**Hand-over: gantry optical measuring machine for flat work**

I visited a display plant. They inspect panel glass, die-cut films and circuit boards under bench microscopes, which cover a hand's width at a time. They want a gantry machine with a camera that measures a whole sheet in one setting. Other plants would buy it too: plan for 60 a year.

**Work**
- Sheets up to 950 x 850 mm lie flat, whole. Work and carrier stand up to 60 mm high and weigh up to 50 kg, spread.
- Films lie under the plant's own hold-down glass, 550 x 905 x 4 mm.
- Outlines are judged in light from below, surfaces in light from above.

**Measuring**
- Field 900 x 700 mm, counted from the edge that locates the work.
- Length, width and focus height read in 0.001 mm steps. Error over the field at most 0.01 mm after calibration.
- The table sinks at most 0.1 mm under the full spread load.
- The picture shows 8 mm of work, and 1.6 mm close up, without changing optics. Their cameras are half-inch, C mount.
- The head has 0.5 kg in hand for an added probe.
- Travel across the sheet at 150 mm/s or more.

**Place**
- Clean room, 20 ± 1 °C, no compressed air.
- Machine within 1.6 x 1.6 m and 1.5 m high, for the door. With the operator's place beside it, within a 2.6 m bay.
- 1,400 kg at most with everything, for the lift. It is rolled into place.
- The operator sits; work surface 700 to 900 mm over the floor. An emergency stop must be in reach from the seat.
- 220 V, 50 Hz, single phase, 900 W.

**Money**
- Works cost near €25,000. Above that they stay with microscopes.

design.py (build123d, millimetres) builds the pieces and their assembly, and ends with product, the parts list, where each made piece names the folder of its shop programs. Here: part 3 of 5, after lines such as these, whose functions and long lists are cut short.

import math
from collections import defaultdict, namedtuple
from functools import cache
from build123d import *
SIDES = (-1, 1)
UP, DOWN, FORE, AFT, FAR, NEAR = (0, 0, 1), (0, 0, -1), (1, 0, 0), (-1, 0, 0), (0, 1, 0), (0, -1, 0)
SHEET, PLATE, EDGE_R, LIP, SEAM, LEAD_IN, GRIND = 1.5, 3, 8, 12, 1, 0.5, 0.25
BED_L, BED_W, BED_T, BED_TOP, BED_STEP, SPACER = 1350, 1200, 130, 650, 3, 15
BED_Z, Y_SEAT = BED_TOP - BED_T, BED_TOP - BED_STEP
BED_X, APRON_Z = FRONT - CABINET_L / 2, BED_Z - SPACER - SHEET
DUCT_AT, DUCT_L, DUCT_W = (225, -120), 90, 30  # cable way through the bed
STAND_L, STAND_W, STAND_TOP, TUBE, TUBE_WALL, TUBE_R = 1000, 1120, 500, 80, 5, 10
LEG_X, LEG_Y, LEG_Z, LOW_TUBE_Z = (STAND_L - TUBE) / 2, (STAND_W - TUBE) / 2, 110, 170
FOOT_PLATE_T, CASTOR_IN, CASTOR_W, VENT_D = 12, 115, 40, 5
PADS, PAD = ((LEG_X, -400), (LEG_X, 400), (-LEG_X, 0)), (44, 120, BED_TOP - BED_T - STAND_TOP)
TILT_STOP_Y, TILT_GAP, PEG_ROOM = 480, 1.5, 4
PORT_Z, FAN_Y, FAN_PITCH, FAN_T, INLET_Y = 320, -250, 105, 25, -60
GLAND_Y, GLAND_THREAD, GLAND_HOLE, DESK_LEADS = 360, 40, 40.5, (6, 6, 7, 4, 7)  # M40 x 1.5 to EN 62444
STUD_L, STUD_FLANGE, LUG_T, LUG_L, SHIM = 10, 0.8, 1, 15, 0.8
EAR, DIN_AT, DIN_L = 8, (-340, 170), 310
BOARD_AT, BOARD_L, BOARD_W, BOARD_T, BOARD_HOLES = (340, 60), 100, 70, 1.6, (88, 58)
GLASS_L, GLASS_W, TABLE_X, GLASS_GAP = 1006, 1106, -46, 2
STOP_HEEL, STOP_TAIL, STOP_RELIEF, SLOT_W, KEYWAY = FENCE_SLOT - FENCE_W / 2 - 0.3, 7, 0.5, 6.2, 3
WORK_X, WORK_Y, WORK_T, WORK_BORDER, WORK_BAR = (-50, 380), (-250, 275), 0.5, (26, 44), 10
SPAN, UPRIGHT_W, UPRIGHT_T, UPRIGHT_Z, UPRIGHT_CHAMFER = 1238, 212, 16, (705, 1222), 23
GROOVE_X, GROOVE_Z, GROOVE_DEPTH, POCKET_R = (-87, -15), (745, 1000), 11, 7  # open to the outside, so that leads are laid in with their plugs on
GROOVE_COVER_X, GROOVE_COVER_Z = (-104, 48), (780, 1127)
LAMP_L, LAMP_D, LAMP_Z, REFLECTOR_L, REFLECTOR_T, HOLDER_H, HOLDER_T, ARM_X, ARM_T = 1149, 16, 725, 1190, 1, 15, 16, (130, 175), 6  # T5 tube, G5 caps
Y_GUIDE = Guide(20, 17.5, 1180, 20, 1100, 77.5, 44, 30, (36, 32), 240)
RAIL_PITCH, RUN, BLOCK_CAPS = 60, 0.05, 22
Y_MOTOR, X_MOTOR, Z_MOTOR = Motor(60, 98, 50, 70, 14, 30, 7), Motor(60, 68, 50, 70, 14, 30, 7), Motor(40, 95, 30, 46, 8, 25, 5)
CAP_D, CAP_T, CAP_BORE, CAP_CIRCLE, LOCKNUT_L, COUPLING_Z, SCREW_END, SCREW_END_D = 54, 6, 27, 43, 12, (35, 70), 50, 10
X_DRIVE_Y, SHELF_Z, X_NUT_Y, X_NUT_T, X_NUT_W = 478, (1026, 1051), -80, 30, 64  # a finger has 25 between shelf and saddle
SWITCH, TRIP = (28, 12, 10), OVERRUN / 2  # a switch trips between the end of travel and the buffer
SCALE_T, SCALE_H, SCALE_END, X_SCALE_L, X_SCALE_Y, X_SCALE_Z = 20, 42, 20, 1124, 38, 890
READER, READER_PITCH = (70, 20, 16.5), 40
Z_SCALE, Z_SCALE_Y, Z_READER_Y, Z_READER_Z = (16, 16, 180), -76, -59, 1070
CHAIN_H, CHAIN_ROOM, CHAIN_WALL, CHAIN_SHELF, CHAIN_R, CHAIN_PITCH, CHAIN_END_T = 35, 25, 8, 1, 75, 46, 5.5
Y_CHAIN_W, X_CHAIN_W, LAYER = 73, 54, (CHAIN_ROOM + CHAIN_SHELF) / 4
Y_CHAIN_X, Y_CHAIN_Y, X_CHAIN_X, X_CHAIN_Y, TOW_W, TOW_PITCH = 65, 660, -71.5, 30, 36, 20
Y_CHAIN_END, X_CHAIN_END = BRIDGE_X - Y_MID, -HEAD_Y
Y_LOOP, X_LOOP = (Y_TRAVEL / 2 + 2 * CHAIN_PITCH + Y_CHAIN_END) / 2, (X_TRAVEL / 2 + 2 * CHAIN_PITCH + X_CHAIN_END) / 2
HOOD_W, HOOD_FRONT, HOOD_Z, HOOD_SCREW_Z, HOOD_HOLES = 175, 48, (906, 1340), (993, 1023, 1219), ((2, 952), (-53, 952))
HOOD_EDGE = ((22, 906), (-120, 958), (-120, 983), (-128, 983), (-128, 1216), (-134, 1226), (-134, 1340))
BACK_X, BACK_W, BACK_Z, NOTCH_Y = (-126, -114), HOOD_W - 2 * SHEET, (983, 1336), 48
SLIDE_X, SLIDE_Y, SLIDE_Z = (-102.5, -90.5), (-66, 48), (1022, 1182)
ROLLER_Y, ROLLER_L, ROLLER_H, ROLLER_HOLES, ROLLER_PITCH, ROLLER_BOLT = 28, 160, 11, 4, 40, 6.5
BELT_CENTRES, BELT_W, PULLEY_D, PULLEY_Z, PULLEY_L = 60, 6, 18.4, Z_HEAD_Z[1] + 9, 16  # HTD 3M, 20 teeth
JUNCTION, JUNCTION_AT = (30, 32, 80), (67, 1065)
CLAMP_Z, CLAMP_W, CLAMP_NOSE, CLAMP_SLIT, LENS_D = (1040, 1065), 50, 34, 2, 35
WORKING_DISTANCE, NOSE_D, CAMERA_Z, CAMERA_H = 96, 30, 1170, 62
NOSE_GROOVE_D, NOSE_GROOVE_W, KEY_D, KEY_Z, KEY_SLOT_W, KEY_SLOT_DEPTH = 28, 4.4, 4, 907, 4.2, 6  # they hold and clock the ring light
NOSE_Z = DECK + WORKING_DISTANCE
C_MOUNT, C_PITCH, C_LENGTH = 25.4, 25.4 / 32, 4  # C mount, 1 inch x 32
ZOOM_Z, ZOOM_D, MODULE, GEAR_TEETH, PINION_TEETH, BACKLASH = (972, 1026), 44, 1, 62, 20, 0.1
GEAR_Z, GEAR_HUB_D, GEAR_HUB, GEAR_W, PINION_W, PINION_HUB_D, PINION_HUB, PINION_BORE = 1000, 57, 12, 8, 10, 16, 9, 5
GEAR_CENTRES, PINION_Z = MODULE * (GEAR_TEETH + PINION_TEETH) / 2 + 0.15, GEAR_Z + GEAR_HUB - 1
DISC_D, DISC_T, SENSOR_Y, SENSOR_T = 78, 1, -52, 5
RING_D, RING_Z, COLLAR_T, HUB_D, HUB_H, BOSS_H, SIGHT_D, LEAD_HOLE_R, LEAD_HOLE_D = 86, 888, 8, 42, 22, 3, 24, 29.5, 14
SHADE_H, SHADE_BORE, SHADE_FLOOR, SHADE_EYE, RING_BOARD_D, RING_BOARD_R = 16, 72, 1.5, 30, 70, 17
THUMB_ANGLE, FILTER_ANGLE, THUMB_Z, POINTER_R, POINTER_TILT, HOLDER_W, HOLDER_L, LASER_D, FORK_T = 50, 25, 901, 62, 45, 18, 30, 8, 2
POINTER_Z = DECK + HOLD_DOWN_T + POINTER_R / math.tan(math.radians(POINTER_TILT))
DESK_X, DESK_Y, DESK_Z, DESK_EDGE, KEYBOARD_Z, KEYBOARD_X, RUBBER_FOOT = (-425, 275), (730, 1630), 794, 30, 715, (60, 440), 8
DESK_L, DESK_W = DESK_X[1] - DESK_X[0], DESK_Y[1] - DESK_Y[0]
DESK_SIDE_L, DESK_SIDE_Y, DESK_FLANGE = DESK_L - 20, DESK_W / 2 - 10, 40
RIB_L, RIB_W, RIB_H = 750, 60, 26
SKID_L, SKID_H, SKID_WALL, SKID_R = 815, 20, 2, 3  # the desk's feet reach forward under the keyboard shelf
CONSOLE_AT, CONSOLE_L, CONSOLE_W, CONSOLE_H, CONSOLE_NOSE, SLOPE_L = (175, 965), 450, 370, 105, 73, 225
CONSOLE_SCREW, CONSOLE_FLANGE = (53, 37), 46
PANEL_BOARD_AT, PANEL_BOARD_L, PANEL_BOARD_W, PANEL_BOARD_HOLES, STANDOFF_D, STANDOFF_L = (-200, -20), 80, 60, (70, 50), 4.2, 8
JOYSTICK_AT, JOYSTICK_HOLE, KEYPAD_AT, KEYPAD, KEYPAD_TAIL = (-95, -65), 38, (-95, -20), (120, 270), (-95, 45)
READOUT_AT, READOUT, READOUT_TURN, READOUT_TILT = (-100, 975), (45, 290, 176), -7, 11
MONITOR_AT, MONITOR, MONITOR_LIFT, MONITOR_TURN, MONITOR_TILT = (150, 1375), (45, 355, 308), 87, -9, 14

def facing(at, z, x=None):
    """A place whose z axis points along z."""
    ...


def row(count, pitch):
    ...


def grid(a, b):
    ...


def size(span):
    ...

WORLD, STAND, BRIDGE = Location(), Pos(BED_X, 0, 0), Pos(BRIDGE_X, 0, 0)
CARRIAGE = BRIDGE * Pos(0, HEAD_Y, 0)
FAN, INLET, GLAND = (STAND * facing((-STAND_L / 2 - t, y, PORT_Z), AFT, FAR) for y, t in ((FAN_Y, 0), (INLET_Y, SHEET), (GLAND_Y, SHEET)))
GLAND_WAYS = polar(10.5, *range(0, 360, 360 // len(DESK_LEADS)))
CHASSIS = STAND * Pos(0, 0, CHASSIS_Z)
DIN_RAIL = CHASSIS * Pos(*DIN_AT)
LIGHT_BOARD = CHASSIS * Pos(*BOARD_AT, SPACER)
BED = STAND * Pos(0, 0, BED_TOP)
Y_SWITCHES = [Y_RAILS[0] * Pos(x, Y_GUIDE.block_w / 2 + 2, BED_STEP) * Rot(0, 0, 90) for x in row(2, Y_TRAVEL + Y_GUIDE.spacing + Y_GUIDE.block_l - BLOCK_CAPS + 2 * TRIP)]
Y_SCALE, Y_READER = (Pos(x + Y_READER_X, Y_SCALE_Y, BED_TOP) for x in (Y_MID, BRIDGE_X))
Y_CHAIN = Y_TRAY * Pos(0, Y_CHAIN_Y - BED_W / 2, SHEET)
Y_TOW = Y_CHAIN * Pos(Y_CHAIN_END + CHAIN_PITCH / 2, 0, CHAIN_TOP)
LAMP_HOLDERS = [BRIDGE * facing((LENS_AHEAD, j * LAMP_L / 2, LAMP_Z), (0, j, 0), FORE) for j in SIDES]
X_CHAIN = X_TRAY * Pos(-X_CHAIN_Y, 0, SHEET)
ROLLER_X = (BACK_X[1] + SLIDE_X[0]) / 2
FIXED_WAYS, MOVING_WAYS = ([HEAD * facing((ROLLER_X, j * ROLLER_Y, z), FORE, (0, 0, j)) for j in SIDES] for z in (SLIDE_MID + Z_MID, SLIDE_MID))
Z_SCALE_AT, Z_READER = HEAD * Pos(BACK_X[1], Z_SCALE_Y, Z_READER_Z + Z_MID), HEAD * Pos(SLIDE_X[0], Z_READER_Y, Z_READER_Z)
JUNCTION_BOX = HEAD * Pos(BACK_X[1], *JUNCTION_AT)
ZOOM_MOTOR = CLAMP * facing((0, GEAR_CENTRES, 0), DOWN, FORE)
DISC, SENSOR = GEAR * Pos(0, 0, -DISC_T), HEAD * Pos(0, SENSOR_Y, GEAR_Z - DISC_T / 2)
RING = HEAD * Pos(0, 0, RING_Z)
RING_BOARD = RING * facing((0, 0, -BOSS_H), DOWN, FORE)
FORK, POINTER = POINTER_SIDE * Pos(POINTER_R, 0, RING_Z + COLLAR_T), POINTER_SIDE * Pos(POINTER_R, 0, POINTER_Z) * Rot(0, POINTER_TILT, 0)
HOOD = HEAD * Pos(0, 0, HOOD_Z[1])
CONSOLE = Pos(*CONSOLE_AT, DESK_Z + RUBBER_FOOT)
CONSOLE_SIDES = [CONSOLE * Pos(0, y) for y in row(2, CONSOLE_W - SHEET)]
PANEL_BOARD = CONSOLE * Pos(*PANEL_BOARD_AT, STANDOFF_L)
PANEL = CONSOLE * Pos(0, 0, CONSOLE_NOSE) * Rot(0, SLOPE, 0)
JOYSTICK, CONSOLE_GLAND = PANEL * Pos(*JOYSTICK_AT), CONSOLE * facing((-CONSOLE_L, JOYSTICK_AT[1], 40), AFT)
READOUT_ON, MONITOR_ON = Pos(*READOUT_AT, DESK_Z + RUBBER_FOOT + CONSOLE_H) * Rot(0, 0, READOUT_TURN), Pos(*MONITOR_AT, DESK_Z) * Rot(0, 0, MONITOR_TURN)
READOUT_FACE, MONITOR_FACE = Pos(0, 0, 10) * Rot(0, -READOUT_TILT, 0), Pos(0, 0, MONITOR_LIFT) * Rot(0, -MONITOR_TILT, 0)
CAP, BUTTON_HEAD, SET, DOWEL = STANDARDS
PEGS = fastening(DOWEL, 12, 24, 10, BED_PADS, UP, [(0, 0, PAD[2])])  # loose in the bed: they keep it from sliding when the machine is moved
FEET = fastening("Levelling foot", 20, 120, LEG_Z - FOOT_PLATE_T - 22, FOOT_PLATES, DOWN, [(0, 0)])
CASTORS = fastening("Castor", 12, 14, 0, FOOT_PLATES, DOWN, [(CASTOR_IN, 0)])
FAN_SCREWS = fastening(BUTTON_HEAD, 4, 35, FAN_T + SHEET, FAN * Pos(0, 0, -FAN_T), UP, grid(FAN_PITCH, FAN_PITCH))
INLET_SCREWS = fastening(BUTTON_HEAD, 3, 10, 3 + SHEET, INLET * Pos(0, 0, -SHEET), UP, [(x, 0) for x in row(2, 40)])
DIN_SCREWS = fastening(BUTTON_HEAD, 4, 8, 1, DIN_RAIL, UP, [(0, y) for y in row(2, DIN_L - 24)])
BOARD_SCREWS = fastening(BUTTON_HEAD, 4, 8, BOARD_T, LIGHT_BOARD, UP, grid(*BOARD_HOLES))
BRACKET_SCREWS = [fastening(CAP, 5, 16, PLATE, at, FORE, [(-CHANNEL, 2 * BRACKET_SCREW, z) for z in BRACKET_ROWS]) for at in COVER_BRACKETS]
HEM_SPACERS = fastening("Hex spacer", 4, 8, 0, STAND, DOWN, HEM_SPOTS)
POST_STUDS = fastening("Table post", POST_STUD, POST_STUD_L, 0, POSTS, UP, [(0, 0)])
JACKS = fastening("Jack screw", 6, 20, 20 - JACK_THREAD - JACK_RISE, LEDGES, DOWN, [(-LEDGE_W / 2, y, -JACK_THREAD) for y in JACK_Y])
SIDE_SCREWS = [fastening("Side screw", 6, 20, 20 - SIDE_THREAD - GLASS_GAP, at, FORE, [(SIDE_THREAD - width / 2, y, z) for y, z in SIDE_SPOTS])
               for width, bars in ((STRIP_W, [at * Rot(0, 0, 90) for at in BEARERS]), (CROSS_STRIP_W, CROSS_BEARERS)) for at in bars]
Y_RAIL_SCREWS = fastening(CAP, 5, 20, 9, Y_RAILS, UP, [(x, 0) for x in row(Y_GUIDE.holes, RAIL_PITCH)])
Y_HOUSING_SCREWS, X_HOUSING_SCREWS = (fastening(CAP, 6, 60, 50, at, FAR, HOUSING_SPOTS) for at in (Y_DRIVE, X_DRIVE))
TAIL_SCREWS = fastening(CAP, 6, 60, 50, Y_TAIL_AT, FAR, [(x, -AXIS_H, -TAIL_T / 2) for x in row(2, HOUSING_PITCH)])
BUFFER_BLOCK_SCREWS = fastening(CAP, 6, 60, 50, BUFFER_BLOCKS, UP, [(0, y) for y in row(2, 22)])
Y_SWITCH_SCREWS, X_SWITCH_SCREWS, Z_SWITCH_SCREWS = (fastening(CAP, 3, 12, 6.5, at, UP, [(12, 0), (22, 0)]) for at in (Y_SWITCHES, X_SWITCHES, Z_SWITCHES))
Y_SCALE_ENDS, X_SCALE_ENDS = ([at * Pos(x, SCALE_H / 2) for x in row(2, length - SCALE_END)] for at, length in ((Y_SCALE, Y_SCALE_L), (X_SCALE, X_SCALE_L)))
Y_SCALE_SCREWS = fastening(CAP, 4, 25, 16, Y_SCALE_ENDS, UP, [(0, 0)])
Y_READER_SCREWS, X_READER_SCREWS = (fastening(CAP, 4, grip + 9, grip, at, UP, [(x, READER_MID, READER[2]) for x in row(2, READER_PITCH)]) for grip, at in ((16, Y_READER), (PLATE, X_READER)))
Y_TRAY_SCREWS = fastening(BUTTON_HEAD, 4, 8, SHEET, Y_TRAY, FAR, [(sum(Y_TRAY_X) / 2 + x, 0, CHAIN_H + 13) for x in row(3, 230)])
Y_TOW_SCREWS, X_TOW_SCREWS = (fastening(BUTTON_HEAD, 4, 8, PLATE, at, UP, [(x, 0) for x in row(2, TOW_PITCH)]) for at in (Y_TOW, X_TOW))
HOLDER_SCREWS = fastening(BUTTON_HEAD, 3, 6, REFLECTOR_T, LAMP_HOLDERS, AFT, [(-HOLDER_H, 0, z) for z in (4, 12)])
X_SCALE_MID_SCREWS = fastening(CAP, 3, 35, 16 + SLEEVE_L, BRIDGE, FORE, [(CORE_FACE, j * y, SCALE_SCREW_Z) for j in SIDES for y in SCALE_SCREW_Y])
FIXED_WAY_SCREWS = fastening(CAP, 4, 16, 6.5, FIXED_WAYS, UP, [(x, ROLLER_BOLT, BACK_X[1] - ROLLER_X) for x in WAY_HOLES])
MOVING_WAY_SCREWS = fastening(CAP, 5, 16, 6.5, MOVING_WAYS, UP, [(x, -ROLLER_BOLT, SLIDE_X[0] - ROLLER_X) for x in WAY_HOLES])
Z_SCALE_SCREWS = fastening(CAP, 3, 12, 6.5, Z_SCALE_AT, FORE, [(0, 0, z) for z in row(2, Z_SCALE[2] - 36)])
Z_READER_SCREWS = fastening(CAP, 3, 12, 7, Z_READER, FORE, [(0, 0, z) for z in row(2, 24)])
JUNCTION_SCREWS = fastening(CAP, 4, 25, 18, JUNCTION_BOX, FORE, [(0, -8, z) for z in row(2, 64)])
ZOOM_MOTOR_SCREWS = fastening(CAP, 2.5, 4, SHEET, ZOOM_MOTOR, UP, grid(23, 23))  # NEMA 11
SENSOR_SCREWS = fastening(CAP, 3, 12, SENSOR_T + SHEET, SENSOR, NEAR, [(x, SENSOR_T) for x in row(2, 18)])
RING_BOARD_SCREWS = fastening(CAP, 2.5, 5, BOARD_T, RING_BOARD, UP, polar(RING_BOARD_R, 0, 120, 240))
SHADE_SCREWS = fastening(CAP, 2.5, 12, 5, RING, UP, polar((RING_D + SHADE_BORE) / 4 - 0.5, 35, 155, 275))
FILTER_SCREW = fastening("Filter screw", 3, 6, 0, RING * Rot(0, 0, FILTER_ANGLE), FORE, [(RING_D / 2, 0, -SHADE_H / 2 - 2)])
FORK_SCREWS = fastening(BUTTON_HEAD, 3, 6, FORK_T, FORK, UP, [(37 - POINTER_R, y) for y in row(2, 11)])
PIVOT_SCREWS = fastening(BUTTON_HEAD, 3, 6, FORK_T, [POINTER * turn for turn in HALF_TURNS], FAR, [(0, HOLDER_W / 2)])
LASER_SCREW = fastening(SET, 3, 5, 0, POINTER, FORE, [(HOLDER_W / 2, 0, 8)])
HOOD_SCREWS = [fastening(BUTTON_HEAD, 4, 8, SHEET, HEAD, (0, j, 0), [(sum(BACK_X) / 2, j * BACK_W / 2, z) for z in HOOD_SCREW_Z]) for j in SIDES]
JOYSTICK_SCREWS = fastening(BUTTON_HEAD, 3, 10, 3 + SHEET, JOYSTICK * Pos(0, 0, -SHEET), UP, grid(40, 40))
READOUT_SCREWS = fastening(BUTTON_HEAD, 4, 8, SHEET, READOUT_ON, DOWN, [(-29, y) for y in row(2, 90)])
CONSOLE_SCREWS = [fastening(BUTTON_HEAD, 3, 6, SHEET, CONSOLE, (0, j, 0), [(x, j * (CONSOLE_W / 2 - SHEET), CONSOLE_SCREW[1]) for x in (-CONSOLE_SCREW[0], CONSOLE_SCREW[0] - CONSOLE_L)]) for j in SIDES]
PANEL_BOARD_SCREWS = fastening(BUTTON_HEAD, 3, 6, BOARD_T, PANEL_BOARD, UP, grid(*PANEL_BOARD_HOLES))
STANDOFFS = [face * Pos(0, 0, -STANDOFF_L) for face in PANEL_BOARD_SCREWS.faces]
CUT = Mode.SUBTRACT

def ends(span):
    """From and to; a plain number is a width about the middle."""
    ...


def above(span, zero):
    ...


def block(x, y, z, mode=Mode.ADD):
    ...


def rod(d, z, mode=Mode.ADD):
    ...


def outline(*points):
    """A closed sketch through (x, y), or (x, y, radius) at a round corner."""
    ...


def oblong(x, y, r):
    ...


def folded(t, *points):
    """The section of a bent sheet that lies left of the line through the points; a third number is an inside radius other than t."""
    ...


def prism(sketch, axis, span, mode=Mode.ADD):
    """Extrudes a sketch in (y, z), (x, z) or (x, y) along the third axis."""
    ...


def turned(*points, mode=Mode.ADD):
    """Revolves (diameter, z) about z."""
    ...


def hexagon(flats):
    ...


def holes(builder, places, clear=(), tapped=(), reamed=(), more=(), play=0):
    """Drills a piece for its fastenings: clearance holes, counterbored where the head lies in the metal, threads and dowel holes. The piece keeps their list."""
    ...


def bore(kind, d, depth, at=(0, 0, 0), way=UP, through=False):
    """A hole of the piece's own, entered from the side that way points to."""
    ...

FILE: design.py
@cache
def make_ring_light_diffuser():
    with BuildPart() as p:
        floor = SHADE_FLOOR - SHADE_H
        turned((SHADE_BORE, 0), (RING_D, 0), (RING_D, 1 - SHADE_H), (RING_D - 2, -SHADE_H), (SHADE_EYE, -SHADE_H), (SHADE_EYE, floor), (SHADE_BORE, floor))
        holes(p, RING, tapped=[SHADE_SCREWS, FILTER_SCREW])
    return p.part


@cache
def make_ring_light_board():  # eight segments of three white LEDs
    with BuildPart() as p:
        rod(RING_BOARD_D, (0, BOARD_T))
        rod(SIGHT_D, (0, BOARD_T), CUT)
        holes(p, RING_BOARD, clear=[RING_BOARD_SCREWS], play=-0.2)
    return p.part


@cache
def make_light_control_board():
    with BuildPart() as p:
        block(BOARD_L, BOARD_W, (0, BOARD_T))
        holes(p, LIGHT_BOARD, clear=[BOARD_SCREWS], play=-0.2)
    return p.part


@cache
def make_console_board():  # reads keys and joystick, and sends them down one serial lead
    with BuildPart() as p:
        block(PANEL_BOARD_L, PANEL_BOARD_W, (0, BOARD_T))
        holes(p, PANEL_BOARD, clear=[PANEL_BOARD_SCREWS], play=-0.2)
    return p.part


@cache
def make_pointer_fork():
    with BuildPart() as p:
        half, low = HOLDER_W / 2 + FORK_T, POINTER_Z - RING_Z - COLLAR_T - 6
        prism(folded(FORK_T, (half, low), (half, FORK_T), (-half, FORK_T), (-half, low)), "x", 14)
        block((-10, 0), 13, (0, FORK_T))
        prism(oblong((HUB_D / 2 + 4 - POINTER_R, -10), 20, 2), "z", (0, FORK_T))
        holes(p, FORK, clear=[FORK_SCREWS, PIVOT_SCREWS])
    return p.part


@cache
def make_pointer_holder():
    with BuildPart() as p:
        Box(HOLDER_W, HOLDER_W, HOLDER_L)
        rod(LASER_D, HOLDER_L, CUT)
        holes(p, POINTER, tapped=[PIVOT_SCREWS, LASER_SCREW], more=[bore("ream", LASER_D, HOLDER_L, (0, 0, HOLDER_L / 2), UP, True)])
    return p.part


@cache
def make_head_cover():
    with BuildPart() as p:
        half, rear, low = HOOD_W / 2, HOOD_EDGE[-1][0], -size(HOOD_Z)
        prism(folded(SHEET, (rear, -half), (HOOD_FRONT, -half, EDGE_R), (HOOD_FRONT, half, EDGE_R), (rear, half)), "z", (low, 0))
        prism(outline(*[(x, z - HOOD_Z[1]) for x, z in HOOD_EDGE[:-1]], (rear, low)), "y", HOOD_W, CUT)
        with Locations(*[facing((x, 0, z - HOOD_Z[1]), FAR) for x, z in HOOD_HOLES]):
            rod(4, HOOD_W, CUT)
        holes(p, HOOD, clear=HOOD_SCREWS, play=0.5)
    return p.part


@cache
def make_head_cover_top():
    with BuildPart() as p:
        half, rear, front = HOOD_W / 2 - SHEET, HOOD_EDGE[-1][0], HOOD_FRONT - SHEET
        prism(outline((rear, -half), (front, -half, EDGE_R), (front, half, EDGE_R), (rear, half)), "z", (-SHEET, 0))
    return p.part


# ================================================================ console
@cache
def make_desk_top():
    with BuildPart() as p:
        half = DESK_L / 2
        prism(folded(SHEET, (half, -DESK_EDGE), (half, 0), (-half, 0), (-half, -DESK_EDGE)), "y", DESK_W)
    return p.part


@cache
def make_desk_side():
    with BuildPart() as p:
        low = RUBBER_FOOT + SKID_H + SHEET - DESK_Z
        prism(folded(SHEET, (-DESK_FLANGE, low), (0, low), (0, 0), (-DESK_FLANGE, 0)), "x", DESK_SIDE_L)
    return p.part


def skid_section(inset=0):
    return oblong(DESK_FLANGE - 2 * inset, SKID_H - 2 * inset, SKID_R - inset)


@cache
def make_desk_foot():
    with BuildPart() as p:
        prism(skid_section(), "x", SKID_L)
        prism(skid_section(SKID_WALL), "x", SKID_L, CUT)
    return p.part


@cache
def make_desk_back():
    with BuildPart() as p:
        prism(folded(SHEET, (DESK_EDGE, 200), (0, 200), (0, -200), (DESK_EDGE, -200)), "y", 2 * (DESK_SIDE_Y - SHEET))
    return p.part


@cache
def make_desk_rib():
    with BuildPart() as p:
        half = RIB_W / 2
        prism(folded(SHEET, (-half, 0), (-half, -RIB_H), (half, -RIB_H), (half, 0)), "x", RIB_L)
    return p.part


@cache
def make_keyboard_shelf():
    with BuildPart() as p:
        half = size(KEYBOARD_X) / 2
        prism(folded(SHEET, (half, -20), (half, 0), (-half, 0), (-half, -20)), "y", 2 * (DESK_SIDE_Y - SHEET) - 8)
        edge = DESK_SIDE_Y - SHEET
        prism(folded(SHEET, (edge, -DESK_EDGE), (edge, 0), (-edge, 0), (-edge, -DESK_EDGE)), "x", 2 * half - 8)
    return p.part


CONSOLE_LINE = ((0, CONSOLE_NOSE), (-SLOPE_L, CONSOLE_H), (-CONSOLE_L, CONSOLE_H))


@cache
def make_console_base():
    with BuildPart() as p:
        half = CONSOLE_W / 2 - SHEET
        prism(folded(SHEET, (-half, CONSOLE_FLANGE), (-half, 0), (half, 0), (half, CONSOLE_FLANGE)), "x", (SHEET + SEAM - CONSOLE_L, -SHEET - SEAM))
        with Locations(*[CONSOLE.inverse() * at for at in STANDOFFS]):
            rod(STANDOFF_D, (0, SHEET), CUT)
        holes(p, CONSOLE, tapped=CONSOLE_SCREWS)
    return p.part


@cache
def make_console_side():
    with BuildPart() as p:
        prism(outline((0, 0), *[(x, z, 2 * SHEET) for x, z in CONSOLE_LINE], (-CONSOLE_L, 0)), "y", SHEET)
        holes(p, CONSOLE_SIDES[0], clear=CONSOLE_SCREWS[:1], play=0.5)
    return p.part


@cache
def make_console_top():
    with BuildPart() as p:
        prism(folded(SHEET, (0, 0), *CONSOLE_LINE, (-CONSOLE_L, 0)), "y", CONSOLE_W - 2 * SHEET)
        for at, d in ((JOYSTICK, JOYSTICK_HOLE), (CONSOLE_GLAND, GLAND_HOLE)):
            with Locations(CONSOLE.inverse() * at):
                rod(d, 4 * SHEET, CUT)
        with Locations(CONSOLE.inverse() * PANEL * Pos(*KEYPAD_TAIL)):
            block(24, 5, 4 * SHEET, CUT)  # for the keypad's tail
        holes(p, CONSOLE, clear=[JOYSTICK_SCREWS, READOUT_SCREWS])
    return p.part


# ================================================================ bought: fasteners and fittings
@cache
def make_fastener(kind, d, length):
    head = {CAP: {2.5: 4.5, 3: 5.5, 4: 7, 5: 8.5, 6: 10, 8: 13}.get(d), BUTTON_HEAD: 1.9 * d}.get(kind)
    key = {CAP: {2.5: 2, 3: 2.5, 4: 3, 5: 4, 6: 5, 8: 6}, BUTTON_HEAD: {3: 2, 4: 2.5, 5: 3}, SET: {3: 1.5, 4: 2}}.get(kind)
    top, tip = {CAP: d, BUTTON_HEAD: 0.55 * d}.get(kind, 0), min(0.12 * d, 0.6)
    shank = ((0, -length), (d - 2 * tip, -length), (d, tip - length))
    with BuildPart() as p:
        if kind == CAP:
            turned(*shank, (d, 0), (head, 0), (head, 0.9 * top), (0.9 * head, top), (0, top))
        elif kind == BUTTON_HEAD:
            turned(*shank, (d, 0), (head, 0), (head, 0.2 * top), (0.8 * head, 0.65 * top), (0.45 * head, top), (0, top))
        elif kind == DOWEL:
            rod(d, (0, length))
            chamfer(p.edges().filter_by(GeomType.CIRCLE), tip)
        else:
            turned(*shank, (d, -tip), (d - 2 * tip, 0), (0, 0))
        if key:
            prism(hexagon(key[d]), "z", (top - (0.55 if kind == CAP else 0.4) * d, top), CUT)
    return p.part


def make_lock_nut(d):
    flats, body = {3: (5.5, 2.4), 4: (7, 3.2)}[d]
    with BuildPart() as p:
        prism(hexagon(flats), "z", (0, body))
        turned((0, body), (0.94 * flats, body), (0.8 * flats, d + 1), (0, d + 1))
        rod(d, (0, d + 1), CUT)
    return p.part


def make_sleeve(d, inside, length):
    with BuildPart() as p:
        turned((inside, 0), (d, 0), (d, length), (inside, length))
    return p.part


def make_standoff():  # its head is drawn on the sheet that it is pressed into
    with BuildPart() as p:
        prism(hexagon(4.8), "z", (-0.4, 0))
        rod(STANDOFF_D, (0, STANDOFF_L))
        rod(PANEL_BOARD_SCREWS.d, 2 * STANDOFF_L, CUT)
    return p.part


def make_tube_plug():
    with BuildPart() as p:
        prism(skid_section(), "x", (0, 3))
        prism(skid_section(SKID_WALL), "x", (-12, 0))
        block((-12, 0), DESK_FLANGE - 4 * SKID_WALL, SKID_H - 4 * SKID_WALL, CUT)
    return p.part


def make_earth_stud():
    with BuildPart() as p:
        rod(5.5, (0, STUD_FLANGE))
        rod(4, (0, STUD_L))
    return p.part


def make_hex_spacer(length):
    with BuildPart() as p:
        prism(hexagon(8), "z", (0, length))
        rod(4, (-8, 0))
        rod(4, (length - 10, length), CUT)
    return p.part


def make_levelling_foot():
    with BuildPart() as p:
        turned((0, 22), (80, 22), (80, 14), (32, 0), (FEET.d, 0), (FEET.d, -FEET.length), (0, -FEET.length))
        prism(hexagon(24), "z", (-12, 0))
    return p.part


def make_foot_nut():
    with BuildPart() as p:
        prism(hexagon(30), "z", (0, 18))
        rod(FEET.d, (0, 18), CUT)
    return p.part


CASTOR_AXLE = facing((22, 0, 58), FAR)


def make_castor():
    with BuildPart() as p:
        rod(CASTORS.d, (-CASTORS.length, 0))
        rod(52, (0, 14))
        prism(outline((-22, 14), (24, 14), (34, 68, 6), (12, 68, 6)), "y", CASTOR_W + 11)
        block(90, CASTOR_W + 1, (20, 70), CUT)
        with Locations(CASTOR_AXLE):
            rod(10, CASTOR_W + 15)
    return p.part


def make_castor_wheel():
    with BuildPart() as p:
        half = CASTOR_W / 2
        turned((10, -half), (63, -half, 4), (63, half, 4), (10, half))
    return p.part


def make_jack_screw():
    with BuildPart() as p:
        rod(JACKS.d, (-JACKS.length, 0))
        rod(12, (-JACKS.length, 2 - JACKS.length))
        prism(hexagon(3), "z", (-3, 0), CUT)
    return p.part


def make_side_screw():
    with BuildPart() as p:
        d, length = SIDE_SCREWS[0][:2]
        turned((0, -length), (4, -length), (4, GLASS_GAP - length), (d, GLASS_GAP - length), (d, 0), (0, 0))
        prism(hexagon(3), "z", (-3, 0), CUT)
    return p.part


def make_buffer(d, length, stud):
    with BuildPart() as p:
        turned((0, -stud.length), (stud.d, -stud.length), (stud.d, 0), (d, 0), (d, length, 2), (0, length))
    return p.part


def make_gland(ways, leads):
    """It parts to let plugs through, and its insert grips each lead."""
    with BuildPart() as p:
        turned((0, -14), (GLAND_THREAD, -14), (GLAND_THREAD, 0), (42, 0), (42, 20, 3), (0, 20))
        prism(hexagon(46), "z", (0, 6))
        for way, d in zip(ways, leads):
            with Locations(way):
                rod(d, (-14, 20), CUT)
    return p.part


def make_gland_nut():
    with BuildPart() as p:
        prism(hexagon(50), "z", (-7, 0))
        rod(GLAND_THREAD, (-7, 0), CUT)
    return p.part


def make_thumb_screw(screw, head, high):
    with BuildPart() as p:
        turned((0, -screw.length), (screw.d, -screw.length), (screw.d, 0), (head, 0), (head, high, 1), (0, high))
        with PolarLocations(head / 2 + 0.2, 16):
            rod(head / 10, (0, high), CUT)
    return p.part


KNOB_STUD = 27


def make_stop_knob():
    with BuildPart() as p:
        turned((0, -KNOB_STUD), (5, -KNOB_STUD), (5, 0), (15, 0), (15, 6), (23, 6), (23, 14, 2), (0, 14))
        with PolarLocations(13.5, 6):
            rod(8, (5, 15), CUT)
    return p.part


def make_slot_nut():
    with BuildPart() as p:
        prism(oblong(10, (-8, -2.5), 1.5), "y", 16)
        block(SLOT_W - 0.2, 16, (-2.5, KEYWAY - 1))
        rod(5, (-8, KEYWAY), CUT)
    return p.part


# ================================================================ bought: bed, glass and motion parts
@cache
def make_granite_bed():  # lapped, with a shoulder for each rail and bonded threaded inserts
    with BuildPart() as p:
        block(BED_L, BED_W, (-BED_T, -BED_STEP))
        chamfer(p.edges(), 3)
        block(BED_L - 6, Y_GUIDE.gauge - Y_GUIDE.w, (-BED_STEP, 0))
        with BuildSketch():
            with Locations((DUCT_AT[0] - BED_X, DUCT_AT[1])):
                SlotOverall(DUCT_L, DUCT_W)
        extrude(amount=-BED_T, mode=CUT)
        with Locations(*[(x, y, -BED_T) for x, y in PADS]):
            rod(PEGS.d + PEG_ROOM, (0, PEGS.grip + PEG_ROOM), CUT)
        holes(p, BED, tapped=[Y_RAIL_SCREWS, Y_HOUSING_SCREWS, TAIL_SCREWS, BUFFER_BLOCK_SCREWS, Y_SWITCH_SCREWS, Y_SCALE_SCREWS, Y_TRAY_SCREWS, POST_STUDS, HEM_SPACERS, *BRACKET_SCREWS])
    return p.part


def make_pane(length, width, t):
    with BuildPart() as p:
        block(length, width, (0, t))
        chamfer(p.edges(), 0.5)
    return p.part


def make_work_piece():
    """A die-cut frame with a middle bar."""
    with BuildPart() as p:
        block(size(WORK_X), size(WORK_Y), (0, WORK_T))
        for j in SIDES:
            block(size(WORK_X) - 2 * WORK_BORDER[0], (j * WORK_BAR / 2, j * (size(WORK_Y) / 2 - WORK_BORDER[1])), (0, WORK_T), CUT)
    return p.part


RAIL_CHAMFER = 0.6  # at the rail's foot, clear of what the wheel leaves in the seat's corner


def rail_section(guide, more=0):
    half, top = guide.w / 2 + more, guide.h + more
    side = [(half - RAIL_CHAMFER, 0), (half, RAIL_CHAMFER), (half, top - 11), (half - 2.5, top - 8.5), (half - 2.5, top - 6.5 - 2 * more), (half, top - 4 - 2 * more),
            (half, top - 1.5), (half - 1.5, top)]
    return outline(*side, *[(-y, z) for y, z in side[::-1]])


def make_rail(guide, at, screws):
    with BuildPart() as p:
        prism(rail_section(guide), "x", guide.length)
        holes(p, at, clear=[screws])
    return p.part


def make_guide_block(guide, at, screws):
    with BuildPart() as p:
        block(guide.block_l - BLOCK_CAPS, guide.block_w, (4.5, guide.block_h))
        prism(oblong(guide.block_w - 1, (5, guide.block_h - 1), 2), "x", guide.block_l)  # end caps and wipers
        prism(rail_section(guide, RUN), "x", guide.block_l, CUT)
        holes(p, at, tapped=[screws])
    return p.part


def make_ball_screw(nut, start, shoulder, pair, tail, tip, tip_d):
    """Ground thread from start to shoulder, a journal at each end, and the locknut's thread."""
    neck = shoulder + pair[2] + LOCKNUT_L
    step = ((pair[0], neck), (tip_d, neck)) if tip_d < pair[0] else ()
    with BuildPart() as p:
        turned((0, start - tail[2]), (tail[0] - 1, start - tail[2]), (tail[0], start - tail[2] + LEAD_IN), (tail[0], start), (tail[0] + 2, start), (nut.d, start + 2),
               (nut.d, shoulder), (pair[0], shoulder), *step, (tip_d, tip - LEAD_IN), (tip_d - 1, tip), (0, tip))
    return p.part


def make_ball_nut(nut, at, screws):
    with BuildPart() as p:
        rod(nut.flange, (-nut.t, 0))
        block(nut.flange, nut.flats, (-nut.t, 0), Mode.INTERSECT)
        rod(nut.body - RUN, (0, nut.length - nut.t))
        rod(nut.d + 2 * RUN, 2 * nut.length, CUT)
        holes(p, at, clear=[screws])
    return p.part


def make_ring(bearing, outer):
    d, outside, width = bearing
    parting = d + 0.32 * (outside - d)
    with BuildPart() as p:
        rod(outside if outer else parting, (0, width))
        rod(parting + 2 * RUN if outer else d, (0, width), CUT)
        chamfer(p.edges().filter_by(GeomType.CIRCLE), 0.3)
    return p.part


def make_locknut(d, outside, length):
    with BuildPart() as p:
        turned((d, 0), (d + 5, 0), (d + 5, 1), (outside, 1), (outside, length), (d, length))
        with PolarLocations(outside / 2, 4):
            block(3, 3, (length / 2, length), CUT)
    return p.part


def make_coupling():
    with BuildPart() as p:
        length = size(COUPLING_Z)
        folds = [point for z in range(11, 23, 3) for point in ((24, z), (29, z + 1.5))]
        turned((SCREW_END_D, 0), (30, 0), (30, 11), *folds, (24, 23), (30, 23), (30, length), (Y_MOTOR.shaft, length), (Y_MOTOR.shaft, 23), (20, 23), (20, 11), (SCREW_END_D, 11))
        with Locations(*[facing((11, 4, z), FAR) for z in (5.5, length - 6)]):
            rod(5, (0, 12), CUT)  # sunk clamp screws
    return p.part


def plug_spots(motor):
    """Where the power and the encoder plug stand on a servo's side."""
    return [(0, motor.square / 2 + 7, z) for z in (motor.length - 40, motor.length - 12)]


def make_servo(motor, at, screws):
    with BuildPart() as p:
        prism(oblong(motor.square, motor.square, 3), "z", (0, motor.length))
        with Locations(*grid(motor.square, motor.square)):
            relief = motor.square - motor.circle / math.sqrt(2) + 9
            block(relief, relief, (motor.flange, motor.length), CUT)
        rod(motor.spigot - RUN, (-3, 0))
        with Locations(*plug_spots(motor)):
            Box(18, 14, 16)
        rod(motor.shaft + 2 * RUN, (-3, motor.length - 6), CUT)
        rod(0.55 * motor.square + 1, (9.5, motor.length - 19.5), CUT)
        holes(p, at, clear=[screws])
    return p.part


def make_servo_rotor(motor):
    with BuildPart() as p:
        rod(motor.shaft, (-motor.reach, motor.length - 8))
        chamfer(p.edges().filter_by(GeomType.CIRCLE), LEAD_IN)
        rod(0.55 * motor.square, (10, motor.length - 20))
    return p.part


def make_pulley(shaft):
    with BuildPart() as p:
        turned((shaft, 0), (23, 0), (23, 1), (PULLEY_D, 1), (PULLEY_D, 8), (23, 8), (23, 9), (18, 9), (18, PULLEY_L), (shaft, PULLEY_L))
        block((0, 10), 1, (9.5, PULLEY_L), CUT)  # clamp hub
    return p.part


def make_belt():
    with BuildPart() as p:
        with BuildSketch():
            SlotCenterToCenter(BELT_CENTRES, PULLEY_D + 2.6, rotation=90)
            SlotCenterToCenter(BELT_CENTRES, PULLEY_D, rotation=90, mode=CUT)
        extrude(amount=BELT_W)
    return p.part


def make_fixed_way():
    with BuildPart() as p:
        low = BACK_X[1] - ROLLER_X
        prism(outline((0.8, low), (11, low), (11, low + ROLLER_H), (0.8, low + ROLLER_H), (0.8, 1.6), (2.4, 0), (0.8, -1.6)), "x", ROLLER_L)
        holes(p, FIXED_WAYS[0], clear=[FIXED_WAY_SCREWS])
    return p.part


def make_moving_way():  # with its row of crossed rollers as one ridge
    with BuildPart() as p:
        top = SLIDE_X[0] - ROLLER_X
        prism(outline((-0.8, top), (-11, top), (-11, top - ROLLER_H), (-0.8, top - ROLLER_H), (-0.8, -1.6), (0, RUN - 2.4), (2.4 - RUN, 0), (0, 2.4 - RUN), (-0.8, 1.6)), "x", ROLLER_L)
        holes(p, MOVING_WAYS[0], tapped=[MOVING_WAY_SCREWS])
    return p.part


def make_scale(length, at):
    with BuildPart() as p:
        prism(outline((0, 0), (SCALE_H, 0), (SCALE_H, SCALE_T - 3), (SCALE_H - 3, SCALE_T - 0.5), (0, SCALE_T - 0.5)), "x", length - 2 * SCALE_END)
        block(length, (10, SCALE_H - 6), (4, SCALE_T - 4), CUT)
        block(length, (SCALE_H - 6, SCALE_H), (7.5, 12.5), CUT)
        block(length, (29, 30), (SCALE_T - 1.2, SCALE_T), CUT)
        with Locations((SCALE_END + 12 - length / 2, 12)):
            rod(2, (SCALE_T - 4, SCALE_T), CUT)
        holes(p, at, clear=[X_SCALE_MID_SCREWS])
    return p.part


def make_scale_end():
    with BuildPart() as p:
        block(SCALE_END, SCALE_H, (0, SCALE_T))
        chamfer(p.edges().filter_by(Axis.X), 1)
        with Locations(*[facing((i * SCALE_END / 2, y, SCALE_T / 2 + z), (i, 0, 0)) for i in SIDES for y, z in grid(32, 11)]):
            rod(4.6, (-1.5, 0), CUT)
            rod(3.8, (-1.5, -0.2))
            block(0.6, 3.8, (-0.9, 0), CUT)
        holes(p, Y_SCALE_ENDS[0], clear=[Y_SCALE_SCREWS])
    return p.part

def make_read_head():
    with BuildPart() as p:
        prism(oblong(READER[0], (SCALE_H + 1, SCALE_H + 1 + READER[1]), 2), "z", (1.5, READER[2]))
        block(40, (18, SCALE_H + 1), (8.5, 11.5))
        holes(p, Y_READER, tapped=[Y_READER_SCREWS])
    return p.part


def make_z_scale():
    with BuildPart() as p:
        block((0, Z_SCALE[0]), Z_SCALE[1], Z_SCALE[2])
        block((3, 10), (Z_SCALE[1] / 2 - 1, Z_SCALE[1] / 2), Z_SCALE[2] - 50, CUT)
        holes(p, Z_SCALE_AT, clear=[Z_SCALE_SCREWS])
    return p.part


def make_z_read_head():
    with BuildPart() as p:
        block((-10, 0), 16, 36)
        holes(p, Z_READER, tapped=[Z_READER_SCREWS])
    return p.part


def make_limit_switch():
    with BuildPart() as p:
        prism(oblong((0, SWITCH[0]), SWITCH[1], 1.5), "z", (0, SWITCH[2]))
        holes(p, Y_SWITCHES[0], clear=[Y_SWITCH_SCREWS])
    return p.part


def chain_band(end, loop, height):
    """The side view of a cable chain's lower run, bend and upper run."""
    low, mid = CHAIN_H / 2, CHAIN_H / 2 + CHAIN_R
    with BuildSketch() as sketch:
        with Locations((loop, mid)):
            Circle(CHAIN_R + height / 2)
            Circle(CHAIN_R - height / 2, mode=CUT)
            Rectangle(4 * CHAIN_R, 4 * CHAIN_R, align=(Align.MAX, Align.CENTER), mode=CUT)
        for start, z in ((0, low), (end, mid + CHAIN_R)):
            with Locations((start, z)):
                Rectangle(loop - start, height, align=(Align.MIN, Align.CENTER))
    return sketch.sketch


def make_cable_chain(width, end, loop, at, screws):
    low, mid, room = CHAIN_H / 2, CHAIN_H / 2 + CHAIN_R, width - 2 * CHAIN_WALL
    pins = [Pos(start + k * CHAIN_PITCH, 0, z) for start, z in ((0, low), (end, mid + CHAIN_R)) for k in range(1, int((loop - start - 8) / CHAIN_PITCH) + 1)]
    pins += [Pos(loop, 0, mid) * Rot(0, 90 + a, 0) * Pos(0, 0, CHAIN_R) for a in row(5, 36)]
    with BuildPart() as p:
        prism(chain_band(end, loop, CHAIN_H), "y", width)
        prism(chain_band(end, loop, CHAIN_ROOM), "y", room, CUT)
        prism(chain_band(end, loop, CHAIN_SHELF), "y", room)
        with Locations(*pins):
            Box(16, room, CHAIN_H + 4, mode=CUT)
            with Locations(*[(0, 0, z) for z in row(2, CHAIN_H)]):
                Box(3, width, 18, mode=CUT)
            Cylinder(4, width, rotation=(90, 0, 0), mode=CUT)
        holes(p, at, tapped=[screws])
    return p.part


def make_chain_end(width):
    with BuildPart() as p:
        block(CHAIN_PITCH, width + 5, (-CHAIN_END_T - 24, 0))
        block(CHAIN_PITCH, width + 1, (-CHAIN_END_T - 24, 0.5 - CHAIN_END_T), CUT)
        holes(p, Y_TOW, tapped=[Y_TOW_SCREWS])
    return p.part


# ================================================================ bought: optics
def make_zoom_lens():
    with BuildPart() as p:
        (low, high), (seat, neck), top = above(ZOOM_Z, NOSE_Z), above(CLAMP_Z, NOSE_Z), CAMERA_Z - NOSE_Z
        turned((0, 2), (20, 3), (22, 0), (NOSE_D - RUN, 0), (NOSE_D - RUN, 26), (40, 31), (40, low), (34, low), (34, high), (40, high), (40, seat),
               (LENS_D - 0.02, seat), (LENS_D - 0.02, neck + 8), (30, neck + 12), (30, top), (C_MOUNT, top), (C_MOUNT, top + C_LENGTH), (20, top + C_LENGTH), (20, neck), (0, neck))
        groove = above(ends(NOSE_GROOVE_W), NOSE_Z - THUMB_Z)
        turned((NOSE_GROOVE_D, groove[0]), (NOSE_D, groove[0]), (NOSE_D, groove[1]), (NOSE_GROOVE_D, groove[1]), mode=CUT)
        with Locations(facing((0, NOSE_D / 2, KEY_Z - NOSE_Z), FAR)):
            rod(KEY_D, (-2, 4))
    return p.part


def make_zoom_ring():
    with BuildPart() as p:
        rod(ZOOM_D - RUN, (0.1, size(ZOOM_Z) - 0.1))
        rod(34 + 2 * RUN, (0, size(ZOOM_Z)), CUT)
    return p.part


def make_camera():
    with BuildPart() as p:
        rod(32, (0, 8))
        prism(oblong(44, 44, 4), "z", (8, CAMERA_H))
        block(14, 22, (CAMERA_H, CAMERA_H + 14))
        rod(C_MOUNT, (0, C_LENGTH + 2), CUT)
        rod(18, (0, 17.526), CUT)  # C mount flange distance
    return p.part


def make_zoom_motor():
    with BuildPart() as p:
        block(28, 28, (-32, 0))
        chamfer(p.edges().filter_by(Axis.Z), 1)
        rod(22, (0, 2))
        block(12, (-20, -14), (-31, -23))
        rod(PINION_BORE + RUN, (-30, 2), CUT)
        rod(16, (-26, -6), CUT)
        holes(p, ZOOM_MOTOR, tapped=[ZOOM_MOTOR_SCREWS])
    return p.part


def make_zoom_rotor():
    with BuildPart() as p:
        face = CLAMP_Z[0] - PINION_Z
        rod(PINION_BORE - 0.02, (face - 24, face + 29))
        rod(15.5, (face + 6.5, face + 25.5))
        block((2, 3), 5, (0, face - 8), CUT)
    return p.part


def make_zoom_sensor():
    with BuildPart() as p:
        block(25, (0, SENSOR_T), 7)
        block(7, (0, 20), 13)
        block(7, (11, 20), 5, CUT)
        holes(p, SENSOR, clear=[SENSOR_SCREWS])
    return p.part


def make_laser():
    with BuildPart() as p:
        rod(LASER_D - 0.04, (-HOLDER_L / 2, HOLDER_L / 2 + 2))
        rod(4, (-HOLDER_L / 2, 2 - HOLDER_L / 2), CUT)
    return p.part


def make_lamp():
    with BuildPart() as p:
        rod(LAMP_D, LAMP_L)
        rod(5, LAMP_L + 14)
    return p.part


def make_lamp_holder():
    with BuildPart() as p:
        prism(outline((-HOLDER_H, -9), (9, -9, 6), (9, 9, 6), (-HOLDER_H, 9)), "z", (0, HOLDER_T))
        rod(5, (0, 8), CUT)
        block((0, 9), 4.2, (0, 8), CUT)
        holes(p, LAMP_HOLDERS[0], tapped=[HOLDER_SCREWS])
    return p.part


# ================================================================ bought: electrics and console
SOCKET_PITCH, SOCKET_H = 16, 8


def make_unit(sizes, sockets, vents=0):
    """A cased unit with two ears, a row of plain sockets on top and cooling slots in its sides."""
    length, width, height = sizes
    with BuildPart() as p:
        prism(oblong(length, width, 2), "z", (0, height))
        prism(oblong(length + 4 * EAR, min(width - 4, 60), 3), "z", (0, 3))
        with GridLocations(length + 2 * EAR, 1, 2, 1):
            rod(5, (0, 3), CUT)
        with GridLocations(SOCKET_PITCH, 1, sockets, 1):
            block(12, 16, (height, height + SOCKET_H))
        if vents:
            with GridLocations(0.8 * length / vents, width, vents, 2):
                block(4, 4, (0.25 * height, 0.8 * height), CUT)
    return p.part


def make_din_rail():  # EN 60715, 35 x 7.5
    with BuildPart() as p:
        prism(folded(1, (-17.5, 6.5), (-13.5, 6.5, 0.8), (-13.5, 0, 0.8), (13.5, 0, 0.8), (13.5, 6.5, 0.8), (17.5, 6.5)), "y", DIN_L)
        holes(p, DIN_RAIL, clear=[DIN_SCREWS], play=0.7)
    return p.part


MODULE_SHOULDER = 52


def make_din_module(width, height, poles):
    with BuildPart() as p:
        block(84, width, (3, MODULE_SHOULDER))
        block(45, width, (MODULE_SHOULDER, height))
        prism(outline((-19, 3), (-17, 6.5), (-17.5, 6.5), (-17.5, 7.5), (17.5, 7.5), (17.5, 6.5), (17, 6.5), (19, 3)), "y", width, CUT)
        block((20.5, 22), width, (3, 24), CUT)  # frees the catch
        with GridLocations(1, width / poles, 1, poles):
            block(14, 0.6 * width / poles, (height, height + 4))
    return p.part


JUNCTION_SOCKETS = [(y, z) for y in row(2, 15) for z in row(4, 14)]


def make_junction_box():
    with BuildPart() as p:
        prism(oblong(JUNCTION[1], JUNCTION[2], 3), "x", (0, JUNCTION[0]))
        with Locations(*[facing((JUNCTION[0], y, z), FORE) for y, z in JUNCTION_SOCKETS]):
            rod(9, (0, 6))
        holes(p, JUNCTION_BOX, clear=[JUNCTION_SCREWS])
    return p.part


def make_earth_lug():
    with BuildPart() as p:
        rod(10, (0, LUG_T))
        block((0, LUG_L), 5, (0, LUG_T))
        block((LUG_L - 6, LUG_L), 5, (0, 5))
        rod(4.3, (0, LUG_T), CUT)
    return p.part


def make_fan():
    with BuildPart() as p:
        prism(oblong(120, 120, 6), "z", (-FAN_T, 0))
        rod(114, (-FAN_T, 0), CUT)
        rod(42, (-FAN_T, -3))
        with PolarLocations(0, 2, 45, 180):
            block(118, 5, (-FAN_T, 3 - FAN_T))
        with PolarLocations(37, 7):
            with Locations(Pos(0, 0, -12) * Rot(35, 0, 0)):
                Box(36, 24, 1.2)
        holes(p, FAN, clear=[FAN_SCREWS])
    return p.part


def make_mains_inlet():
    with BuildPart() as p:
        prism(oblong(50, 58, 6), "z", (0, 3))
        block(27, 47, (-30, 0))
        block(24, (-21, -4), (-14, 3), CUT)
        block(19, (8, 21), (3, 6))
        holes(p, INLET, clear=[INLET_SCREWS])
    return p.part


def make_stop_button():
    with BuildPart() as p:
        turned((0, -16), (22, -16), (22, 0), (30, 0), (30, 7), (26, 11), (17, 11), (17, 7), (20, 7), (20, 4), (17, 4), (17, 0), (0, 0))
    return p.part


def make_mushroom():
    with BuildPart() as p:
        turned((0, 4), (20, 4), (20, 7), (17, 7), (17, 19), (40, 20), (40, 26, 2), (22, 30, 20), (0, 30))
    return p.part


def make_contact_block():
    with BuildPart() as p:
        rod(29, (-12, -SHEET))
        block(30, 28, (-44, -12))
        rod(22, (-19, 0), CUT)
    return p.part


def make_rubber_foot():
    with BuildPart() as p:
        turned((0, 0), (20, 0), (16.8, -RUBBER_FOOT), (0, -RUBBER_FOOT))
    return p.part


def make_joystick():
    with BuildPart() as p:
        prism(oblong(50, 50, 5), "z", (0, 3))
        turned((0, -34), (36, -34), (36, 3), (38, 8), (28, 10), (30, 14), (20, 16), (21, 20), (12, 23), (0, 23))
        holes(p, JOYSTICK, clear=[JOYSTICK_SCREWS])
    return p.part


def make_joystick_grip():
    with BuildPart() as p:
        turned((0, 23), (22, 23), (31, 38, 10), (33, 76, 5), (20, 86), (0, 86))
    return p.part


def make_joystick_button():
    with BuildPart() as p:
        turned((0, 86), (13, 86), (13, 92, 2), (0, 92))
    return p.part


def make_keypad():
    with BuildPart() as p:
        prism(oblong(*KEYPAD, 5), "z", (0, 1))
        with Locations((0, JOYSTICK_AT[1] - KEYPAD_AT[1])):
            block(54, 54, (0, 1), CUT)
        with Locations(*[(x, y) for x in row(3, 34) for y in (-116, -92, 20, 50, 80, 110)]):
            block(20, 16, (1, 2.5))
    return p.part


@cache
def make_readout():
    with BuildPart() as p:
        deep, wide, high = READOUT
        extrude(READOUT_FACE * (Plane.YZ * oblong(wide, (0, high), 8)), -deep)
        block((-110, -8), 200, (0, 6))
        block((-44, -14), 120, (0, 16))
        with Locations(READOUT_FACE):
            with Locations(*[(0, -55, z) for z in (84, 114, 144)]):
                block(3, 120, 22, CUT)
            with Locations((0, 70, 144)):
                block(3, 80, 22, CUT)
            with Locations(*[(0, 85 + y, 50 + z) for y in row(3, 24) for z in row(4, 18)], *[(0, 62 + y, 108) for y in row(4, 24)], *[(0, y - 75, z) for y in row(4, 24) for z in (38, 56)]):
                block(4, 19, 14)
        holes(p, READOUT_ON, tapped=[READOUT_SCREWS])
    return p.part


SCREEN, FACEPLATE = (285, (48, 272)), (305, (38, 282))


def make_monitor_bezel():
    with BuildPart() as p:
        deep, wide, high = MONITOR
        prism(oblong(wide, (0, high), 8), "x", (-deep, 0))
        fillet(p.faces().sort_by(Axis.X)[-1].edges(), 3)
        prism(oblong(*SCREEN, 4), "x", (-deep, 0), CUT)
        prism(oblong(*FACEPLATE, 4), "x", (-deep, -5), CUT)
        prism(oblong(wide - 16, (8, high - 8), 4), "x", (4 - deep, 8 - deep), CUT)
        prism(oblong(wide - 20, (10, high - 10), 4), "x", (-deep, 4 - deep), CUT)
    return p.part


def make_monitor_screen():
    with BuildPart() as p:
        prism(oblong(*FACEPLATE, 4), "x", (-MONITOR[0], -5))
    return p.part


def make_monitor():
    """The tube's housing, tapering to the neck, on its swivel foot."""
    deep, wide, high = MONITOR
    rows = ((deep, wide - 8, 4, high - 4, 10), (110, 335, 8, 296, 24), (185, 295, 22, 262, 40), (270, 235, 40, 228, 40), (360, 200, 60, 215, 36))
    with BuildPart() as p:
        loft([MONITOR_FACE * (Plane.YZ.offset(-x) * oblong(w, (low, top), r)) for x, w, low, top, r in rows])
        extrude(MONITOR_FACE * (Plane.YZ.offset(-deep) * oblong(wide - 20, (10, high - 10), 4)), 4)
        extrude(MONITOR_FACE * (Plane.YZ.offset(4 - deep) * oblong(wide - 16, (8, high - 8), 4)), 4)
        extrude(MONITOR_FACE * (Plane.YZ.offset(-deep) * oblong(*FACEPLATE, 4)), 8, mode=CUT)
        with Locations((-160, 0, 0)):
            rod(240, (0, 16))
            rod(130, (16, 90))
    return p.part


def make_keyboard():
    with BuildPart() as p:
        prism(oblong(160, 450, 8), "z", (0, 18))
        with GridLocations(21, 21, 6, 20):
            block(17, 17, (18, 26))
    return p.part


# ================================================================ wiring
Corner = namedtuple("Corner", "body at radius")
POWER, SIGNAL, MAINS = "orange rubber", "grey rubber", "black rubber"
CORES, EARTH = ("red rubber", "black rubber"), "green rubber"
Lead = namedtuple("Lead", "d finish layer")
OUTER, INNER = -1, 1
# Shielded leads made for chains, as they lie in the far upright's groove from back to front; the last three stay under the deck
LEADS = {"X power": Lead(8, POWER, OUTER), "X encoder": Lead(6, SIGNAL, INNER), "Z encoder": Lead(6, SIGNAL, INNER), "camera": Lead(6, MAINS, INNER), "Z scale": Lead(4.5, SIGNAL, INNER),
         "X scale": Lead(4.5, SIGNAL, INNER), "lights": Lead(6, SIGNAL, INNER), "head": Lead(7, SIGNAL, INNER), "Z power": Lead(10, POWER, OUTER), "head earth": Lead(3, EARTH, OUTER),
         "far switch": Lead(3, SIGNAL, INNER), "near switch": Lead(3, SIGNAL, INNER), "bridge earth": Lead(3, EARTH, OUTER), "Y scale": Lead(4.5, SIGNAL, INNER), "lamp": Lead(5, SIGNAL, OUTER)}
IN_GROOVE, TO_HEAD = list(LEADS)[:-3], list(LEADS)[2:10]
LOFT_Z, UNDER_BED = STAND_TOP - 30, BED_Z - 7.5


def on(body, frame, *points):
    """Corners of a cable's way, each (x, y, z) or (x, y, z, bend radius)."""
    return [Corner(body, (frame * Pos(*p[:3])).position, (*p, 0)[3]) for p in points]


def cable(d, finish, *ways):
    """A cable that runs straight from corner to corner, and rounds each by a little over three diameters."""
    # A sheathed lead holds all its cores; its plugs and the ties along its way are left undrawn
    way = [corner for part in ways for corner in part]
    heads = [(b.at - a.at).normalized() for a, b in zip(way, way[1:])]
    through = [(way[0].body, way[0].at, heads[0])]
    for corner, a, b in zip(way[1:], heads, heads[1:]):
        reach = (corner.radius or 3.3 * d) * math.tan(math.radians(a.get_angle(b)) / 2)
        through += [(corner.body, corner.at - a * reach, a), (corner.body, corner.at + b * reach, b)]
    through.append((way[-1].body, way[-1].at, heads[-1]))
    kept = through[:1] + [b for a, b in zip(through, through[1:]) if (b[1] - a[1]).dot(b[2]) > 1]
    return {"d": d, "finish": finish, "through": [[body, [round(v, 2) for v in at], [round(v, 3) for v in head]] for body, at, head in kept]}


def on_chassis(unit):
    return [CHASSIS * Pos(*spot) for spot in unit.spots]


def sockets(unit, count, copy=0):
    return [on_chassis(unit)[copy] * Pos(x, 0, unit.size[2] + SOCKET_H) for x in row(count, SOCKET_PITCH)]


def terminals(y, count, pitch=11):
    """The terminals on the shoulders of a rail module: the incoming ones, then the outgoing ones."""
    return [DIN_RAIL * Pos(x, y + step, MODULE_SHOULDER) for x in row(2, 66) for step in row(count, pitch)]


def rise(socket, z):
    return on("base", Pos(socket.position.X, socket.position.Y), (0, 0, socket.position.Z), (0, 0, z))


def link(d, finish, a, b, z):
    """From socket to socket inside the cabinet, crossing at height z."""
    return cable(d, finish, rise(a, z), rise(b, z)[::-1])


def abreast(name, names, width):
    """How far off the middle a lead lies when these lie side by side, evenly spaced."""
    ds, k = [LEADS[n].d for n in names], names.index(name)
    return sum(ds[:k]) + ds[k] / 2 + (k + 0.5) * (width - sum(ds)) / len(ds) - width / 2


def lane(name, names, width):
    """A lead's place in a chain: sideways, its height in the lower run, and its radius in the bend."""
    layer = LEADS[name].layer
    return abreast(name, [n for n in names if LEADS[n].layer == layer], width - 2 * CHAIN_WALL), CHAIN_H / 2 + layer * LAYER, CHAIN_R - layer * LAYER


def through_bed(socket, x, z):
    return rise(socket, LOFT_Z) + on("base", Pos(*DUCT_AT), (x, 0, LOFT_Z), (x, 0, z))


def under_bed(socket, x, y):
    """From the cabinet out between stand and bed, into the far channel."""
    return rise(socket, LOFT_Z) + on("base", WORLD, (x, LEG_Y - 110, LOFT_Z), (x, LEG_Y - 50, UNDER_BED), (x, y, UNDER_BED))


def to_bridge(name, socket):
    """Along the far channel and round the Y chain."""
    side, low, r = lane(name, LEADS, Y_CHAIN_W)
    start = -140 if LEADS[name].layer == INNER else -10
    return (under_bed(socket, Y_CHAIN.position.X + start - 85 + side, Y_CHAIN_Y - side) + on("base", Y_CHAIN, (start, -side, low), (Y_LOOP + r, -side, low, r))
            + on("bridge", Y_CHAIN, (Y_LOOP + r, -side, low + 2 * r, r)))


def off_chain(name, socket, x):
    """On to where it turns away from the chain's line, at x on the bridge."""
    way = to_bridge(name, socket)
    return way + on("bridge", BRIDGE, (x, way[-1].at.Y, way[-1].at.Z))


def up_upright(name, socket, z):
    """On up the far upright's groove to height z."""
    x, face = sum(GROOVE_X) / 2 + abreast(name, IN_GROOVE, size(GROOVE_X)), SPAN / 2 + UPRIGHT_T
    return off_chain(name, socket, x) + on("bridge", BRIDGE, (x, face + 10, GROOVE_Z[0] - 7), (x, face - GROOVE_DEPTH / 2, GROOVE_COVER_Z[0] - 8), (x, face - GROOVE_DEPTH / 2, z))


def to_head(name, socket, y, z):
    """On through the window, round the X chain, and out through the upper slot at y and z."""
    side, low, r = lane(name, TO_HEAD, X_CHAIN_W)
    return (up_upright(name, socket, X_CHAIN.position.Z + low - 3) + on("bridge", X_CHAIN, (X_CHAIN_Y - X_DRIVE_Y - 25, side, low - 3), (0, side, low), (X_LOOP + r, side, low, r))
            + on("carriage", X_CHAIN, (X_LOOP + r, side, low + 2 * r, r), (X_CHAIN_END + X_CHAIN_Y - y, side, low + 2 * r)) + on("carriage", CARRIAGE, (40, y, z)))


def chain_lead(name, route, *stations, end):
    return cable(*LEADS[name][:2], route(name, *stations), end)


def to_desk(k, finish, socket, z, end):
    """Out through the rear panel's gland, and up behind the desk."""
    (u, v), out, aside = GLAND_WAYS[k], 60 + 8 * k, DESK_Y[0] + 70 - GLAND_Y
    return cable(DESK_LEADS[k], finish, rise(socket, 440), on("base", GLAND, (u, PORT_Z - 440, -200), (u, v, -100), (u, v, out), (aside, v, out), (aside, PORT_Z - z, out)), end)


def from_lug(body, lug, length=30, lift=0):
    return on(body, lug, (LUG_L, 0, 2.5), (LUG_L + length, 0, 2.5 + lift))
